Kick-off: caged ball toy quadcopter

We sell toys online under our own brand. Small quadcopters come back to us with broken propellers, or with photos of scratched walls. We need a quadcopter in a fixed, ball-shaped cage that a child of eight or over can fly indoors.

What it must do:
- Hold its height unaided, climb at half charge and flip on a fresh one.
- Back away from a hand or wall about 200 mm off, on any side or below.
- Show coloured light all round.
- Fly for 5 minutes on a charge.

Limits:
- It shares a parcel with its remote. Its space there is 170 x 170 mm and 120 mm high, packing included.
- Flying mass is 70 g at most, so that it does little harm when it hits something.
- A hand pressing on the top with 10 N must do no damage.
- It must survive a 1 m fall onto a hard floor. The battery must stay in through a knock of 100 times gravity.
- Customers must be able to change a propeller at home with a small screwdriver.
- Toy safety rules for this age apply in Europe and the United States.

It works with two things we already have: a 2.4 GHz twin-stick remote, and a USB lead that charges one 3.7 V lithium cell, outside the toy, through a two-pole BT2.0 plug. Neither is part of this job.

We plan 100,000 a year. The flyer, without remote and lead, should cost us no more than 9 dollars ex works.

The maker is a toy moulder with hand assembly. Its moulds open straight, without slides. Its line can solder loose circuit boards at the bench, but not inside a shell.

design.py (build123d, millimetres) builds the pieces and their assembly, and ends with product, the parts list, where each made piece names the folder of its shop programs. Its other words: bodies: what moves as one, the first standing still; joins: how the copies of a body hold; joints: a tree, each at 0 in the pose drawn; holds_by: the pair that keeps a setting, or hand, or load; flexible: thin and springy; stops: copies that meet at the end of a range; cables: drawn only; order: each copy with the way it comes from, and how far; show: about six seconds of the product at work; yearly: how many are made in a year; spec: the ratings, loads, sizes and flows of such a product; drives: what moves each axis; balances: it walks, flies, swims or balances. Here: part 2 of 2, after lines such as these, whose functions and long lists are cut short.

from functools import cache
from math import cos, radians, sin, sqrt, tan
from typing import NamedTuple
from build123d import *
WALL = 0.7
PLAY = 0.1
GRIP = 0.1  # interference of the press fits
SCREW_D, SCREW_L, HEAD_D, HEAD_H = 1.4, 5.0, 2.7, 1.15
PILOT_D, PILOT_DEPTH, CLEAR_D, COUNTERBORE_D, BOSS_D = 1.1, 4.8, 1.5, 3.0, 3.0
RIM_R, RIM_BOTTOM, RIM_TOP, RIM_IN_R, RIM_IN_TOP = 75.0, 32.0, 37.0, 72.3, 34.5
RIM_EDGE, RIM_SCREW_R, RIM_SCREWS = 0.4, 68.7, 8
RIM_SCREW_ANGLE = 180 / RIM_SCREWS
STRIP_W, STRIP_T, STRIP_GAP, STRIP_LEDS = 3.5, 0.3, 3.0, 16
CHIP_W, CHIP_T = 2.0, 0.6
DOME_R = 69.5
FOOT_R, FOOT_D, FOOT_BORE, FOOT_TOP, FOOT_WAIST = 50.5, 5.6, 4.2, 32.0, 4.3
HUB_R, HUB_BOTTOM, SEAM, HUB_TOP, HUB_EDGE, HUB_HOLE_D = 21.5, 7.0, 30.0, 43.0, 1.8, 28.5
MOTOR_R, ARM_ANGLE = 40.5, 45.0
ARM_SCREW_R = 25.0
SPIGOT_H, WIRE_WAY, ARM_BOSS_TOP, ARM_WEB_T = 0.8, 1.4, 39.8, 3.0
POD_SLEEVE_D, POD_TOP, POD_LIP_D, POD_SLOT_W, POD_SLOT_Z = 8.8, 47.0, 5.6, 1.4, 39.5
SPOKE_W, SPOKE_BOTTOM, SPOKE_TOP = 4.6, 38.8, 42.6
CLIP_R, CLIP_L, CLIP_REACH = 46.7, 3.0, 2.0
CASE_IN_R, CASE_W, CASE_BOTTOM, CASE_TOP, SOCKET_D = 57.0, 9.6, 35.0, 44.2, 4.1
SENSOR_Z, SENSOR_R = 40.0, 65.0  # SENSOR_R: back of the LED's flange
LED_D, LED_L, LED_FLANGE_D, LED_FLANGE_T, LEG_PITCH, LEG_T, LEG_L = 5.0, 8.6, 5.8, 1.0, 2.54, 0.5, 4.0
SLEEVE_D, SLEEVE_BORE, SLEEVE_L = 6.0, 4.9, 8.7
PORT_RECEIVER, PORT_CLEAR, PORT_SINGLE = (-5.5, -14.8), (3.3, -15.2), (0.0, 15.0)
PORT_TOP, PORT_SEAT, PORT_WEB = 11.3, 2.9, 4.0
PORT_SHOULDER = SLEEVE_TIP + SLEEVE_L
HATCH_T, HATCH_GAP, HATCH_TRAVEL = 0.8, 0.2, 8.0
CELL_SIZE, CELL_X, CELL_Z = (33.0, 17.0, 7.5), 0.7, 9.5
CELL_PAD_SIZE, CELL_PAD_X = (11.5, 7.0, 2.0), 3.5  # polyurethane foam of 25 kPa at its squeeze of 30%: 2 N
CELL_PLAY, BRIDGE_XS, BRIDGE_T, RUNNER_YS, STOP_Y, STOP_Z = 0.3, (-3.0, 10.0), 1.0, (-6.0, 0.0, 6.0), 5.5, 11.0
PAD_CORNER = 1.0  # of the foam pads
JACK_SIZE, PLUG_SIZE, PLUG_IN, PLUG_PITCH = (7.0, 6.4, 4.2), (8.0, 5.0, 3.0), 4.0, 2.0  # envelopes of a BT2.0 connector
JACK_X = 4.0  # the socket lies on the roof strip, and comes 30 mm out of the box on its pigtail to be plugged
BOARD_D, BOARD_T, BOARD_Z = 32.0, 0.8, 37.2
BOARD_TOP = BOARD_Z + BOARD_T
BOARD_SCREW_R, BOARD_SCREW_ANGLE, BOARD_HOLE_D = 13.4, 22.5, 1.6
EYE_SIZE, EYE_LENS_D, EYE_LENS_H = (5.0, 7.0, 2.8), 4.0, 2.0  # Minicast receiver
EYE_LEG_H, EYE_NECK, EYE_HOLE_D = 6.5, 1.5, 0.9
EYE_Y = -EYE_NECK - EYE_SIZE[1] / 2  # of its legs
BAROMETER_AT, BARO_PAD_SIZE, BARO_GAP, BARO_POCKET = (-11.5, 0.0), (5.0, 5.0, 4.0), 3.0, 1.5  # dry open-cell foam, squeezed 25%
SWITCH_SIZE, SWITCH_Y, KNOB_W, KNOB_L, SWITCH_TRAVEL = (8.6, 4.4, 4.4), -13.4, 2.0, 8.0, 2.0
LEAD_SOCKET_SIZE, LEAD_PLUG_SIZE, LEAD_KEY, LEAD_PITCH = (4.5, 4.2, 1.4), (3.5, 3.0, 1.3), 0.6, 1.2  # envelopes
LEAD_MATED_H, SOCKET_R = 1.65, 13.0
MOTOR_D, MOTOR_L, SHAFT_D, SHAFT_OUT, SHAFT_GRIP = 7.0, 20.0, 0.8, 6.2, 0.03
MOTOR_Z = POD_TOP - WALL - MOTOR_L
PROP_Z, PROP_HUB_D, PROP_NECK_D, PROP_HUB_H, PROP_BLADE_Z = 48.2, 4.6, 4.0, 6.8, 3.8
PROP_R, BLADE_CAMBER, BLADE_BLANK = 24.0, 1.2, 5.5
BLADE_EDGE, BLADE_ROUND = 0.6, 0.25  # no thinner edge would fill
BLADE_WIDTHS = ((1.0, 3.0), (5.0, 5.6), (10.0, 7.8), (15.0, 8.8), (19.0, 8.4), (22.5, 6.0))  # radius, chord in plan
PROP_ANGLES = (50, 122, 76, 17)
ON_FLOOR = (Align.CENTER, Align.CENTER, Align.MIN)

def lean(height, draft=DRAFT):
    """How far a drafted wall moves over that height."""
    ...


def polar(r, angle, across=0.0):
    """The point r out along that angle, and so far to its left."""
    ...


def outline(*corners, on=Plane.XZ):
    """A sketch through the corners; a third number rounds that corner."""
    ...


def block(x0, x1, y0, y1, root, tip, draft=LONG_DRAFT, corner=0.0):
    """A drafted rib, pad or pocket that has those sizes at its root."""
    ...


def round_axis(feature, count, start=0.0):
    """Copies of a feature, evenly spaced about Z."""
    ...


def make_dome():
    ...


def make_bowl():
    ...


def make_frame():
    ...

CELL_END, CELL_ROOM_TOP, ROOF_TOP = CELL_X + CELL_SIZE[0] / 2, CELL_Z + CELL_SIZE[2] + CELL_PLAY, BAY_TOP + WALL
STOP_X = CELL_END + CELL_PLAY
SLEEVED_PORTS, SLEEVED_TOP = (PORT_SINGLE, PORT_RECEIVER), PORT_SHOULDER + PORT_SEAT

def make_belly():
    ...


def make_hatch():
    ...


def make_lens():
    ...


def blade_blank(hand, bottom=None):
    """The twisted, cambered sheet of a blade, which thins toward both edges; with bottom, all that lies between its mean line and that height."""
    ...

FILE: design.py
@cache
def propeller(hand):
    """hand +1 lifts as it turns anticlockwise, seen from above."""
    with BuildPart() as blade:
        with BuildSketch():
            with BuildLine():
                edge = Spline(*[(r, w / 2) for r, w in BLADE_WIDTHS], (PROP_R, 0), *[(r, -w / 2) for r, w in BLADE_WIDTHS[::-1]])
                Line(edge @ 0, edge @ 1)
            make_face()
        extrude(amount=2 * PROP_HUB_H, both=True)
        add(blade_blank(hand), mode=Mode.INTERSECT)
        fillet(blade.edges().filter_by(lambda e: e.length > PROP_R), BLADE_ROUND)
    r, neck, waist = PROP_HUB_D / 2, PROP_NECK_D / 2, PROP_BLADE_Z / 2
    bore, depth, lead = (SHAFT_D - SHAFT_GRIP) / 2, POD_TOP - WALL + SHAFT_OUT - PROP_Z, 0.3
    with BuildPart() as prop:
        revolve(outline((bore + lead, 0), (neck - lean(waist), 0), (neck, waist - lead), (r - lean(waist), waist), (r, PROP_BLADE_Z),
                        (r - lean(PROP_HUB_H - PROP_BLADE_Z), PROP_HUB_H, 1.2), (0, PROP_HUB_H), (0, depth), (bore, depth), (bore, lead)))
        add(round_axis(blade.part, 2))
    return prop.part


def make_propeller_cw():
    return propeller(-1)


def make_propeller_ccw():
    return propeller(1)


# ---------------------------------------------------------------- Sleeve, board and pads
def make_sleeve():
    with BuildPart() as sleeve:
        with BuildSketch():
            Circle(SLEEVE_D / 2)
            Circle(SLEEVE_BORE / 2, mode=Mode.SUBTRACT)
        extrude(amount=SLEEVE_L)
    return sleeve.part


def make_flight_board():
    with BuildPart() as board:
        with BuildSketch():
            Circle(BOARD_D / 2)
            with PolarLocations(BOARD_SCREW_R, 2, BOARD_SCREW_ANGLE):
                Circle(BOARD_HOLE_D / 2, mode=Mode.SUBTRACT)
            with Locations(*[(k * LEG_PITCH, EYE_Y) for k in (-1, 0, 1)]):
                Circle(EYE_HOLE_D / 2, mode=Mode.SUBTRACT)
        extrude(amount=BOARD_T)
    return board.part


def foam_pad(length, width, thickness):
    with BuildPart() as pad:
        with BuildSketch():
            RectangleRounded(length, width, PAD_CORNER)
        extrude(amount=thickness)
    return pad.part


def make_cell_pad():
    return foam_pad(*CELL_PAD_SIZE)


def make_barometer_pad():  # keeps wind and light off the barometer, and lets it breathe
    return foam_pad(*BARO_PAD_SIZE)


# ---------------------------------------------------------------- Bought parts
def make_motor():  # a plain can, without end cap and leads
    with BuildPart() as motor:
        Cylinder(MOTOR_D / 2, MOTOR_L, align=ON_FLOOR)
        chamfer(motor.edges().filter_by(GeomType.CIRCLE), 0.2)
        with Locations((0, 0, MOTOR_L)):
            Hole(SHAFT_D / 2 + 0.02, MOTOR_L - 1)
    return motor.part


def make_motor_shaft():
    with BuildPart() as shaft:
        with Locations((0, 0, 1)):
            Cylinder(SHAFT_D / 2, MOTOR_L - 1 + SHAFT_OUT, align=ON_FLOOR)
    return shaft.part


def make_led():
    """T-1 3/4 package; the back of its flange is at z = 0."""
    with BuildPart() as led:
        revolve(outline((0, 0), (LED_FLANGE_D / 2, 0), (LED_FLANGE_D / 2, LED_FLANGE_T), (LED_D / 2, LED_FLANGE_T), (LED_D / 2, LED_L, LED_D / 2 - PLAY),
                (0, LED_L)))
        with BuildSketch():
            with GridLocations(0, LEG_PITCH, 1, 2):
                Rectangle(LEG_T, LEG_T)
        extrude(amount=-LEG_L)
    return led.part


def make_echo_receiver():
    """Minicast package on bent legs, looking up into the lens; the middle leg meets the board at the origin."""
    half, low = LEG_T / 2, -BOARD_T - LEG_T
    leg = outline((-half, low), (half, low), (half, EYE_LEG_H - half), (EYE_NECK, EYE_LEG_H - half), (EYE_NECK, EYE_LEG_H + half), (-half, EYE_LEG_H + half, LEG_T), on=Plane.YZ)
    with BuildPart() as one:
        extrude(leg, half, both=True)
    with BuildPart() as eye:
        with GridLocations(LEG_PITCH, 0, 3, 1):
            add(one.part)
        with Locations((0, EYE_NECK + EYE_SIZE[1] / 2, EYE_LEG_H)):
            Box(*EYE_SIZE)
            with Locations((0, 0, EYE_SIZE[2] / 2 + EYE_LENS_H - EYE_LENS_D / 2)):
                Sphere(EYE_LENS_D / 2)
    return eye.part


STRIP_R = RIM_IN_R + WALL + PLAY


def make_light_strip():
    with BuildPart() as strip:
        with BuildSketch():
            Circle(STRIP_R + STRIP_T)
            Circle(STRIP_R, mode=Mode.SUBTRACT)
            with Locations((STRIP_R, 0)):
                Rectangle(STRIP_GAP, STRIP_GAP, mode=Mode.SUBTRACT)
        extrude(amount=STRIP_W)
        with Locations((0, 0, STRIP_W / 2)):
            with PolarLocations(STRIP_R + (STRIP_T + CHIP_T) / 2 + PLAY / 2, STRIP_LEDS, 180 / STRIP_LEDS):
                Box(STRIP_T + CHIP_T - PLAY, CHIP_W, CHIP_W)
    return strip.part


def make_cell():
    with BuildPart() as cell:
        Box(*CELL_SIZE, align=ON_FLOOR)
        fillet(cell.edges().filter_by(Axis.X), 1.5)
    return cell.part


def plug_section(x, play=0.0):
    """BT2.0 housing; two chamfered corners key it."""
    half, key = PLUG_SIZE[1] / 2 + play, PLUG_PITCH / 2
    low, high = (JACK_SIZE[2] - PLUG_SIZE[2]) / 2 - play, (JACK_SIZE[2] + PLUG_SIZE[2]) / 2 + play
    return outline((-half, low), (half, low), (half, high - key), (half - key, high), (key - half, high), (-half, high - key), on=Plane.YZ.offset(x))


def make_battery_socket():
    with BuildPart() as socket:
        Box(*JACK_SIZE, align=ON_FLOOR)
        extrude(plug_section(JACK_SIZE[0] / 2, -GRIP / 4), PLUG_IN, dir=(-1, 0, 0), mode=Mode.SUBTRACT)
    return socket.part


def make_battery_plug():
    with BuildPart() as plug:
        extrude(plug_section(0), PLUG_SIZE[0], dir=(1, 0, 0))
    return plug.part


def lead_plug_plan(play=0.0):
    """The leads leave toward +X; two chamfered corners key it."""
    x, y = LEAD_PLUG_SIZE[0] / 2 + play, LEAD_PLUG_SIZE[1] / 2 + play
    return outline((x, -y), (x, y), (LEAD_KEY - x, y), (-x, y - LEAD_KEY), (-x, LEAD_KEY - y), (LEAD_KEY - x, -y), on=Plane.XY.offset(-LEAD_MATED_H))


def make_lead_socket():  # hangs under the board, which is at z = 0
    with BuildPart() as socket:
        Box(*LEAD_SOCKET_SIZE, align=(Align.CENTER, Align.CENTER, Align.MAX))
        extrude(lead_plug_plan(-GRIP / 4), LEAD_PLUG_SIZE[2], dir=(0, 0, 1), mode=Mode.SUBTRACT)
        half = LEAD_PITCH - PLAY / 2
        add(block(0, LEAD_SOCKET_SIZE[0], -half, half, -LEAD_MATED_H, LEAD_PLUG_SIZE[2] - LEAD_MATED_H, 0), mode=Mode.SUBTRACT)
    return socket.part


def make_lead_plug():
    with BuildPart() as plug:
        extrude(lead_plug_plan(), LEAD_PLUG_SIZE[2], dir=(0, 0, 1))
    return plug.part


def make_switch():  # its three pins and two lugs, which are soldered through the board, are left off
    with BuildPart() as switch:
        Box(*SWITCH_SIZE)
        with Locations((0, -SWITCH_SIZE[1] / 2)):
            Box(KNOB_W + SWITCH_TRAVEL, SWITCH_SIZE[1], KNOB_W + PLAY, mode=Mode.SUBTRACT)
    return switch.part


def make_switch_knob():
    with BuildPart() as knob:
        Box(KNOB_W, KNOB_L + SWITCH_SIZE[1] / 2, KNOB_W, align=(Align.CENTER, Align.MAX, Align.CENTER))
    return knob.part


def make_screw():
    r, head = SCREW_D / 2, HEAD_D / 2
    with BuildPart() as screw:
        revolve(outline((0, -SCREW_L), (r / 4, -SCREW_L), (r, 0.8 * SCREW_D - SCREW_L), (r, 0), (head, 0), (head, HEAD_H, HEAD_H / 2), (0, HEAD_H)))
        with BuildSketch(Plane.XY.offset(HEAD_H)):
            Rectangle(SCREW_D, SCREW_D / 4)
            Rectangle(SCREW_D / 4, SCREW_D)
        extrude(amount=-HEAD_H * 0.6, mode=Mode.SUBTRACT)
    return screw.part


# ---------------------------------------------------------------- Assembly
ROTOR_ANGLES = [ARM_ANGLE + 90 * k for k in range(4)]  # clockwise and anticlockwise in turn
ROTORS = [polar(MOTOR_R, angle) for angle in ROTOR_ANGLES]
SWITCH_Z = BOARD_Z - SWITCH_SIZE[2] / 2
PLUG_X = JACK_X + JACK_SIZE[0] / 2 - PLUG_IN
SOCKETS = {  # x, y, and the way the leads leave
    **{name: (*polar(SOCKET_R, angle), angle)
       for name, angle in (("motor 1", 45), ("motor 2", 135), ("motor 3", 225), ("motor 4", 335), ("rim 1", 5), ("rim 2", 90), ("rim 3", 180), ("rim 4", 305))},
    "strip": (5.9, -1.6, 0), "single": (-0.9, 4.1, 90), "receiver": (-6.2, 2.0, 90), "clear": (4.4, 4.1, 90),
}


def screw_places(r, count, start, seat):
    return [Location((*polar(r, start + k * 360 / count), seat), (180, 0, 0)) for k in range(count)]


def rim_places(r):
    return [Rot(0, 0, 90 * k) * Location((r, 0, SENSOR_Z), (0, 90, 0)) for k in range(4)]


def port_place(at, z):
    return Location((*at, z), (180, 0, 90))


def socket_places():
    return [Location((x, y, BOARD_Z), (0, 0, angle)) for x, y, angle in SOCKETS.values()]


if __name__ == "__main__":
    motor, shaft, led, sleeve, screw = make_motor(), make_motor_shaft(), make_led(), make_sleeve(), make_screw()
    socket, plug = make_lead_socket(), make_lead_plug()
    assembly = Compound(children=[
        Location() * make_frame(),  # Frame-1
        Location() * make_belly(),  # Belly-1
        Location() * make_hatch(),  # Hatch-1
        Location() * make_bowl(),  # Bowl-1
        Location() * make_dome(),  # Dome-1
        Location((0, 0, HUB_TOP)) * make_lens(),  # Lens-1
        *[Location((*ROTORS[k], MOTOR_Z)) * motor for k in (0, 2)],  # Motor CW
        *[Location((*ROTORS[k], MOTOR_Z)) * motor for k in (1, 3)],  # Motor CCW
        *[Location((*ROTORS[k], MOTOR_Z)) * shaft for k in (0, 2)],  # Shaft CW
        *[Location((*ROTORS[k], MOTOR_Z)) * shaft for k in (1, 3)],  # Shaft CCW
        *[Location((*ROTORS[k], PROP_Z), (0, 0, PROP_ANGLES[k])) * make_propeller_cw() for k in (0, 2)],  # Propeller CW
        *[Location((*ROTORS[k], PROP_Z), (0, 0, PROP_ANGLES[k])) * make_propeller_ccw() for k in (1, 3)],  # Propeller CCW
        Location((0, 0, BOARD_Z)) * make_flight_board(),  # Flight board-1
        Location((*BAROMETER_AT, BOARD_TOP - PLAY)) * make_barometer_pad(),  # Barometer pad-1
        Location((0, EYE_Y, BOARD_TOP)) * make_echo_receiver(),  # Echo receiver-1
        *[place * socket for place in socket_places()],  # Lead socket
        *[place * plug for place in socket_places()],  # Lead plug
        Location((0, SWITCH_Y, SWITCH_Z)) * make_switch(),  # Switch-1
        Location((-SWITCH_TRAVEL / 2, SWITCH_Y, SWITCH_Z)) * make_switch_knob(),  # Switch knob-1
        *[place * led for place in rim_places(SENSOR_R)],  # Infrared emitter
        port_place(PORT_SINGLE, SLEEVED_TOP + LED_FLANGE_T) * led,  # Infrared emitter-5
        port_place(PORT_CLEAR, PORT_TOP + LED_FLANGE_T) * led,  # Clear emitter-1
        port_place(PORT_RECEIVER, SLEEVED_TOP + LED_FLANGE_T) * led,  # Infrared receiver-1
        *[place * sleeve for place in rim_places(SENSOR_R + LED_FLANGE_T)],  # Sleeve
        *[port_place(at, PORT_SHOULDER) * sleeve for at in SLEEVED_PORTS],  # Sleeve
        Location((0, 0, RIM_BOTTOM + WALL)) * make_light_strip(),  # Light strip-1
        Location((CELL_X, 0, CELL_Z)) * make_cell(),  # Cell-1
        Location((CELL_PAD_X, 0, CELL_Z + CELL_SIZE[2])) * make_cell_pad(),  # Cell pad-1
        Location((JACK_X, 0, ROOF_TOP)) * make_battery_socket(),  # Battery socket-1
        Location((PLUG_X, 0, ROOF_TOP)) * make_battery_plug(),  # Battery plug-1
        *[place * screw for place in screw_places(BOARD_SCREW_R, 2, BOARD_SCREW_ANGLE, BOARD_Z)],  # Screw
        *[place * screw for place in screw_places(ARM_SCREW_R, 4, ARM_ANGLE, SEAM - SPIGOT_H - WALL)],  # Screw
        *[place * screw for place in screw_places(FOOT_R, 4, ARM_ANGLE, FOOT_TOP - WALL)],  # Screw
        *[place * screw for place in screw_places(RIM_SCREW_R, RIM_SCREWS, RIM_SCREW_ANGLE, RIM_TOP - WALL)],  # Screw
    ])


# ---------------------------------------------------------------- Wiring
# Only the battery pigtail and the aerial are soldered, to the loose board; every other lead comes crimped to its plug.
BATTERY_Y, BATTERY_PITCH = -8.5, 3.2  # of the pigtail's solder holes
AERIAL_R, AERIAL_ANGLE, AERIAL_RING_R, AERIAL_Z, AERIAL_SWEEP = 12.5, 110.0, 9.5, 47.0, 150.0  # 31 mm of wire, a quarter wave
MOTOR_WIRE, SENSOR_WIRE, PORT_WIRE, BATTERY_WIRE = 0.6, 0.9, 0.7, 1.3  # the battery leads are 22 AWG
PIGTAIL_X, PIGTAIL_LANE = -15.0, -9.8  # its spare length lies in a hairpin over the cell
LOOP_R, LOOP_TOP, LOOP_FAR = 2.5, 30.5, {"single": -3.0, "receiver": 12.0, "clear": 12.0}  # so the belly can be held 25 mm off while its leads are plugged
DETOUR, DETOUR_ANGLE = ((7.2, -17.1, 37.4), (2.3, -18.2, 39.3)), 205.0  # the leads of the -Y emitter go round the switch
LEAD_Z = BOARD_Z - LEAD_MATED_H + LEAD_PLUG_SIZE[2] / 2
LOWER_RUN = SPOKE_BOTTOM + WALL + SENSOR_WIRE / 2 + PLAY / 2
UPPER_RUN = LOWER_RUN + SENSOR_WIRE + PLAY / 2
UP, DOWN, AHEAD, BACK, LEFT = (0, 0, 1), (0, 0, -1), (1, 0, 0), (-1, 0, 0), (0, 1, 0)


def wire(d, colour, *stations):
    return {"d": d, "finish": f"{colour} plastic", "through": [["airframe", list(at), list(way)] for at, way in stations]}


def station(angle, r, across, z, out=1.0, up=0.0):
    """A point and heading in the upright plane at that angle."""
    return (*polar(r, angle, across), z), (*polar(out, angle), up)


def from_plug(name, hand, ahead=0.0, drop=0.0, out=1.0, up=0.0):
    """Where a lead leaves its plug, or so far ahead of and below that; hand +1 is the plus lead."""
    x, y, angle = SOCKETS[name]
    dx, dy = polar(LEAD_PLUG_SIZE[0] / 2 + ahead, angle, hand * LEAD_PITCH / 2)
    return (x + dx, y + dy, LEAD_Z - drop), (*polar(out, angle), up)


def motor_lead(k, hand, colour):
    angle, beside, z = ROTOR_ANGLES[k], hand * (BOSS_D + MOTOR_WIRE + PLAY) / 2, SEAM + WIRE_WAY / 2
    return wire(MOTOR_WIRE, colour, from_plug(f"motor {k + 1}", hand), station(angle, ARM_SCREW_R - 1.5, beside, z), station(angle, ARM_SCREW_R + 1.5, beside, z),
                station(angle, MOTOR_R - 9.5, hand * 0.7, MOTOR_Z + 0.7, 0.3, -1), station(angle, MOTOR_R - 3.5, hand * 0.7, MOTOR_Z - 3.7),
                station(angle, MOTOR_R, hand * 1.2, MOTOR_Z, 0, 1))


def spoke_run(angle, hand, z, start):
    """Along a spoke, from that radius to past its clip."""
    return [station(angle, r, hand * (SENSOR_WIRE + PLAY) / 2, z) for r in (start, CLIP_R + CLIP_L / 2)]


def rim_lead(k, hand, colour):
    leg = station(90 * k, SENSOR_R - LEG_L + 1, hand * (LEG_PITCH - LEG_T - SENSOR_WIRE) / 2, SENSOR_Z)
    dx, dy = polar(0, DETOUR_ANGLE, hand * (SENSOR_WIRE + PLAY) / 2)
    past_switch = [((x + dx, y + dy, z), (*polar(1, DETOUR_ANGLE), 0.35)) for x, y, z in DETOUR if k == 3]
    run = spoke_run(90 * k, hand, LOWER_RUN if k else UPPER_RUN, HUB_R + (WALL if past_switch else 2))
    return wire(SENSOR_WIRE, colour, from_plug(f"rim {k + 1}", hand), *past_switch, *run, leg)


def strip_lead(hand, colour):
    across = hand * (SENSOR_WIRE + PLAY) / 2
    return wire(SENSOR_WIRE, colour, from_plug("strip", hand), from_plug("strip", hand, 6, 2), station(0, HUB_R, across, LEAD_Z - 1, 1, 0.4),
                *spoke_run(0, hand, LOWER_RUN, HUB_R + 12), station(0, CASE_IN_R + 6, hand * SENSOR_WIRE, RIM_BOTTOM + 1),
                station(0, RIM_IN_R, hand * (STRIP_GAP + SENSOR_WIRE) / 2, RIM_IN_TOP + 0.7), station(0, STRIP_R, hand * (STRIP_GAP + SENSOR_WIRE) / 2, RIM_IN_TOP + 0.7))


def port_lead(name, at, top, hand, colour):
    """From its plug away from the port, through a half turn, and across the hub down to a leg."""
    x, far, side = from_plug(name, hand)[0][0], LOOP_FAR[name], 1 if at[1] > 0 else -1
    leg, low = (at[0] - hand * LEG_PITCH / 2, at[1], top + LED_FLANGE_T + LEG_L), LOOP_TOP - 2 * LOOP_R
    drop = from_plug(name, hand, LOOP_R, LOOP_R, 0, -1)
    return wire(PORT_WIRE, colour, from_plug(name, hand), drop, ((x, far, LOOP_TOP), (0, -side, 0)), ((x, far - side * LOOP_R, low + LOOP_R), DOWN),
                ((x, far, low), (0, side, 0)), ((x, at[1] - side * 2 * LOOP_R, low), (0, side, 0)), (leg, DOWN))


def battery_pad(hand):
    return hand * BATTERY_PITCH / 2, BATTERY_Y


def battery_leads(hand, colour):
    """The cell's own lead, and the pigtail."""
    y, z, low = -hand * PLUG_PITCH / 2, ROOF_TOP + JACK_SIZE[2] / 2, CELL_Z + CELL_SIZE[2] / 2
    bend, r, (pad_x, pad_y) = STOP_X + 2 * BRIDGE_T - WALL / 2, (z - low) / 2, battery_pad(hand)
    lane = PIGTAIL_LANE - y * 0.75
    hairpin = (y - lane) / 2
    return [wire(BATTERY_WIRE, colour, ((CELL_END, y, low), AHEAD), ((bend, y, low), AHEAD), ((bend + r, y, low + r), UP), ((bend, y, z), BACK),
                 ((PLUG_X + PLUG_SIZE[0], y, z), BACK)),
            wire(BATTERY_WIRE, colour, ((pad_x, pad_y, BOARD_Z), DOWN), ((pad_x, lane, z + 1.2 * r), DOWN), ((pad_x - 1.2 * r, lane, z), BACK),
                 ((PIGTAIL_X, lane, z), BACK), ((PIGTAIL_X - hairpin, lane + hairpin, z), LEFT), ((PIGTAIL_X, y, z), AHEAD), ((JACK_X - JACK_SIZE[0] / 2, y, z), AHEAD))]


def aerial():
    """Up from the board into the lens, and round inside it."""
    ring = [AERIAL_ANGLE + AERIAL_SWEEP * k / 4 for k in range(1, 5)]
    return wire(MOTOR_WIRE, "white", ((*polar(AERIAL_R, AERIAL_ANGLE), BOARD_TOP), UP),
                *[((*polar(AERIAL_RING_R, angle), AERIAL_Z), (*polar(1, angle + 90), 0)) for angle in ring])


# ---------------------------------------------------------------- Product
def copies(name, first, last):
    return [f"{name}-{k}" for k in range(first, last + 1)]


def white(folder):
    return {"folder": folder, "material": "PP", "finish": "#f1f0f6 plastic"}


def motor_part(hand, grams):
    return {"bought": f"coreless DC motor 7x20 {hand}, 3.7 V 2.2 A, 0.58 ohm, 55000 rpm, 0.8 mm shaft", "material": "steel", "finish": "nickel", "grams": grams}


DRIVES = [(f"Motor {hand}-{n}", f"Shaft {hand}-{n}", f"Propeller {hand}-{n}") for n in (1, 2) for hand in ("CW", "CCW")]
LEAD_SOCKETS, LEAD_PLUGS = (copies(name, 1, len(SOCKETS)) for name in ("Lead socket", "Lead plug"))
SWITCH_NAME = "slide switch SPDT 12 V 0.5 A, right angle"
RED_BLACK = ((1, "#a3141c"), (-1, "black"))

product = {
    "name": "Caged ball toy quadcopter",
    "yearly": 100000,
    "pieces": {
        "Frame": white("frame"),
        "Belly": white("belly"),
        "Hatch": white("hatch"),
        "Bowl": white("bowl"),
        "Dome": white("dome"),
        "Lens": {"folder": "lens", "material": "PP", "finish": "clear"},  # clarified; it takes the two screws without cracking
        "Propeller CW": {"folder": "propeller_cw", "material": "PP", "finish": "#74ee14 plastic"},
        "Propeller CCW": {"folder": "propeller_ccw", "material": "PP", "finish": "#74ee14 plastic"},
        "Sleeve": {"folder": "sleeve", "material": "rubber", "finish": "black rubber"},
        "Flight board": {"folder": "flight_board", "material": "FR4", "finish": "green"},
        "Cell pad": {"folder": "cell_pad", "material": "foam", "finish": "black foam"},
        "Barometer pad": {"folder": "barometer_pad", "material": "foam", "finish": "black foam"},
        "Motor CW": motor_part("CW", 3.3),
        "Shaft CW": motor_part("CW", 0.1),
        "Motor CCW": motor_part("CCW", 3.3),
        "Shaft CCW": motor_part("CCW", 0.1),
        "Infrared emitter": {"bought": "infrared LED 5 mm 940 nm 1.3 V 50 mA, tinted", "material": "epoxy", "finish": "#16161c plastic", "grams": 0.2},
        "Clear emitter": {"bought": "infrared LED 5 mm 940 nm 1.3 V 50 mA, clear", "material": "epoxy", "finish": "clear", "grams": 0.2},
        "Infrared receiver": {"bought": "infrared phototransistor 5 mm 940 nm", "material": "epoxy", "finish": "black plastic", "grams": 0.2},
        "Echo receiver": {"bought": "infrared receiver module TSOP38238, 38 kHz, 3 V", "material": "epoxy", "finish": "black plastic", "grams": 0.2},
        "Light strip": {"bought": "flexible LED strip 3.5 mm, 16 colour-changing LEDs, 3.7 V 0.4 W", "material": "polyimide", "finish": "white plastic",
            "grams": 0.9, "flexible": True},
        "Cell": {"bought": "lithium polymer cell 7.5x17x33, 3.7 V 300 mAh 30C (60C burst), with protection board and thermistor", "material": "pouch",
            "finish": "aluminium", "grams": 8},
        "Battery plug": {"bought": "BT2.0 plug, 2 poles, 9 A (15 A burst)", "material": "PA6", "finish": "white plastic", "grams": 0.2},
        "Battery socket": {"bought": "BT2.0 wire socket, 2 poles, 9 A (15 A burst)", "material": "PA6", "finish": "white plastic", "grams": 0.25},
        "Lead socket": {"bought": "Pico-EZmate header 78171-0002, 2 poles at 1.2 mm, 2.5 A", "material": "LCP", "finish": "white plastic", "grams": 0.03},
        "Lead plug": {"bought": "Pico-EZmate crimp housing 78172-0002, 2 poles at 1.2 mm, 2.5 A", "material": "PBT", "finish": "black plastic", "grams": 0.02},
        "Switch": {"bought": SWITCH_NAME, "material": "steel", "finish": "nickel", "grams": 0.35},
        "Switch knob": {"bought": SWITCH_NAME, "material": "acetal (POM)", "finish": "black plastic", "grams": 0.05},
        "Screw": {"bought": "TAPPING 1.4x5", "finish": "nickel"},
    },
    "bodies": {"airframe": ["Frame-1"], **{f"rotor {k + 1}": [shaft, prop] for k, (_, shaft, prop) in enumerate(DRIVES)}, "switch knob": ["Switch knob-1"]},
    "joins": [
        *[[motor, shell, "press"] for motor, _, _ in DRIVES for shell in ("Frame-1", "Belly-1")],
        *[[prop, shaft, "press"] for _, shaft, prop in DRIVES],
        *[[f"Sleeve-{k}", f"Infrared emitter-{k}", "press"] for k in range(1, 6)],
        ["Sleeve-6", "Infrared receiver-1", "press"],
        *[[sleeve, "Frame-1", "clamp"] for sleeve in copies("Sleeve", 1, 4)],  # the rubber gives, not the slot that squeezes it
        *[[copy, "Belly-1", "press"] for copy in ("Sleeve-5", "Sleeve-6", "Clear emitter-1")],
        ["Infrared emitter-5", "Belly-1", "press"],
        ["Infrared receiver-1", "Belly-1", "press"],
        ["Battery socket-1", "Belly-1", "rests"],
        ["Battery plug-1", "Battery socket-1", "press"],  # held by its sprung contacts, and unplugged by hand
        ["Switch-1", "Flight board-1", "solder"],
        ["Echo receiver-1", "Flight board-1", "solder"],
        *[[socket, "Flight board-1", "solder"] for socket in LEAD_SOCKETS],
        *[[plug, socket, "press"] for plug, socket in zip(LEAD_PLUGS, LEAD_SOCKETS)],  # held by their friction locks
        ["Cell pad-1", "Cell-1", "glue"],  # self-adhesive
        ["Hatch-1", "Belly-1", "snap"],  # hangs on its rails by four hooks, and slides off toward +X once the barb lets go
    ],
    "joints": [
        *[{"name": f"rotor {k + 1}", "type": "hinge", "on": "airframe", "moves": f"rotor {k + 1}", "at": [*at, PROP_Z], "axis": UP} for k, at in enumerate(ROTORS)],
        {"name": "power", "type": "slide", "on": "airframe", "moves": "switch knob", "at": [-SWITCH_TRAVEL / 2, SWITCH_Y, SWITCH_Z], "axis": AHEAD,
         "range": [0, SWITCH_TRAVEL], "holds_by": ["Switch-1", "Switch knob-1"]},  # off at 0, on toward +X
    ],
    "stops": [{"joint": "power", "at": at, "between": ["Switch knob-1", "Switch-1"]} for at in (0, SWITCH_TRAVEL)],
    "drives": [{"joint": f"rotor {k + 1}", "by": [motor, shaft], "rated": 0.0009, "peak": 0.003, "speed": 330000} for k, (motor, shaft, _) in enumerate(DRIVES)],
    "balances": True,
    # Rails: VBAT, 3.7 V from the cell through plug, socket and pigtail, 8.6 A at full throttle, feeds the four motors; it doesn't pass the switch.
    #        VSW, 3.7 V behind the slide switch, 0.4 A, feeds the emitters, the light strip and the regulator.
    #        3V0, 3.0 V from the regulator, 50 mA, feeds controller, radio, inertial sensor, barometer and receivers.
    # Motors 1 to 4: MOSFETs Q1 to Q4, each with a shunt on an analogue input; sockets M1 to M4, two leads through each arm.
    # By the shunts the controller holds one motor to 4.8 A and all four to 8.6 A, and stops them all when one stays over 3 A for 0.2 s.
    # With no limit, four stalled motors would draw 14 A at 3.7 V through the cell's own resistance, which cell, plug and board bear as a burst.
    # The cell's protection board trips on a short.
    # Rim emitters 1 to 4: Q5 to Q8, sockets D7 to D10, two leads along each spoke. Light strip: Q10, socket J2, two leads along the +X spoke.
    # Downward emitters: Q9, sockets D11 and D12, and downward receiver: an analogue input, socket J3; two leads each up the hub.
    # The echo receiver and the radio's wire aerial stand on the board, under the lens.
    # The remote and the USB charging lead that come in the box, and the controller's firmware, are left out
    # Stop: the remote's stop button, a lost signal, a jammed rotor or the slide switch takes the drive from every gate, and the pull-downs shut the motors off.
    "cables": [
        *[motor_lead(k, hand, colour) for k in range(4) for hand, colour in zip((1, -1), ("red", "blue") if k % 2 else ("white", "black"))],
        *[rim_lead(k, hand, colour) for k in range(4) for hand, colour in RED_BLACK],
        strip_lead(1, "#1d6b57"), strip_lead(-1, "#14231f"),
        *[port_lead(*port, hand, colour) for hand, colour in RED_BLACK
          for port in (("single", PORT_SINGLE, SLEEVED_TOP), ("receiver", PORT_RECEIVER, SLEEVED_TOP), ("clear", PORT_CLEAR, PORT_TOP))],
        *[lead for hand, colour in RED_BLACK for lead in battery_leads(hand, colour)],
        aerial(),
    ],

    # The hub stays open below until every lead is plugged; the belly then goes in through the bowl's bottom ring.
    "order": [
        {"group": "flyer", "steps": [
            {"put": ["Frame-1"]},
            *[{"put": [motor, shaft], "from": DOWN, "travel": 20} for motor, shaft, _ in DRIVES],
            {"put": ["Lens-1"], "from": UP, "travel": 10},
            {"put": ["Barometer pad-1"], "from": DOWN, "travel": 15},
            {"group": "board", "steps": [
                {"put": ["Flight board-1"]},
                {"put": LEAD_SOCKETS, "from": DOWN, "travel": 5},
                {"put": ["Switch-1", "Switch knob-1"], "from": DOWN, "travel": 6},
                {"put": ["Echo receiver-1"], "from": UP, "travel": 5}]},
            {"put": ["@board"], "from": DOWN, "travel": 20},
            {"put": copies("Screw", 1, 2), "from": DOWN, "travel": 15},
            *[step for k in range(4) for step in (
                {"group": f"rim sensor {k + 1}", "steps": [{"put": [f"Infrared emitter-{k + 1}"]},
                    {"put": [f"Sleeve-{k + 1}"], "from": [*polar(1, 90 * k), 0], "travel": 12}]},
                {"put": [f"@rim sensor {k + 1}"], "from": DOWN, "travel": 12})],
            {"put": LEAD_PLUGS[:8], "from": DOWN, "travel": 10}]},
        {"put": ["Bowl-1"]},
        {"put": ["Light strip-1"], "from": UP, "travel": 10},
        {"put": ["@flyer"], "from": UP, "travel": 45},
        {"put": copies("Screw", 7, 10), "from": DOWN, "travel": 40},
        {"group": "belly", "steps": [
            {"put": ["Belly-1"]},
            {"put": ["Infrared emitter-5", "Infrared receiver-1", "Clear emitter-1"], "from": UP, "travel": 30},
            {"put": copies("Sleeve", 5, 6), "from": DOWN, "travel": 10}]},
        {"put": LEAD_PLUGS[8:], "from": DOWN, "travel": 10},
        {"put": ["@belly"], "from": DOWN, "travel": 40},
        {"put": copies("Screw", 3, 6), "from": DOWN, "travel": 15},
        {"put": [prop for _, _, prop in DRIVES], "from": UP, "travel": 10},
        {"put": ["Dome-1"], "from": UP, "travel": 30},
        {"put": copies("Screw", 11, 18), "from": DOWN, "travel": 30},
        {"group": "battery", "steps": [{"put": ["Cell-1"]}, {"put": ["Cell pad-1"], "from": UP, "travel": 5}]},
        {"group": "connector", "steps": [{"put": ["Battery socket-1"]}, {"put": ["Battery plug-1"], "from": AHEAD, "travel": 6}]},
        {"put": ["@connector"], "from": AHEAD, "travel": 25},
        {"put": ["@battery"], "from": DOWN, "travel": 25},
        {"put": ["Hatch-1"], "path": [[HATCH_TRAVEL, 0, 0], [0, 0, -35]]},
    ],
    "show": [
        {"move": {"power": SWITCH_TRAVEL}, "seconds": 0.5},
        {"light": True, "seconds": 0.5},
        {"move": {f"rotor {k + 1}": (720 if k % 2 else -720) for k in range(4)}, "seconds": 1.5},
        {"move": {f"rotor {k + 1}": (5040 if k % 2 else -5040) for k in range(4)}, "seconds": 3.5, "steady": True},
    ],
    "spec": {"size": [2 * RIM_R, 2 * RIM_R, round(RIM_TOP + DOME_R)], "grams": 62, "volts": 3.7,
             "loads": [{"on": "Hatch-1", "newtons": 11, "way": DOWN, "at": [CELL_X, 0, CELL_Z]},  # cell, foam pad and hatch in a knock of 100 g
                       {"on": "Dome-1", "newtons": 10, "way": DOWN, "at": [0, 0, RIM_TOP + DOME_R]}]},  # a hand on the crown
}
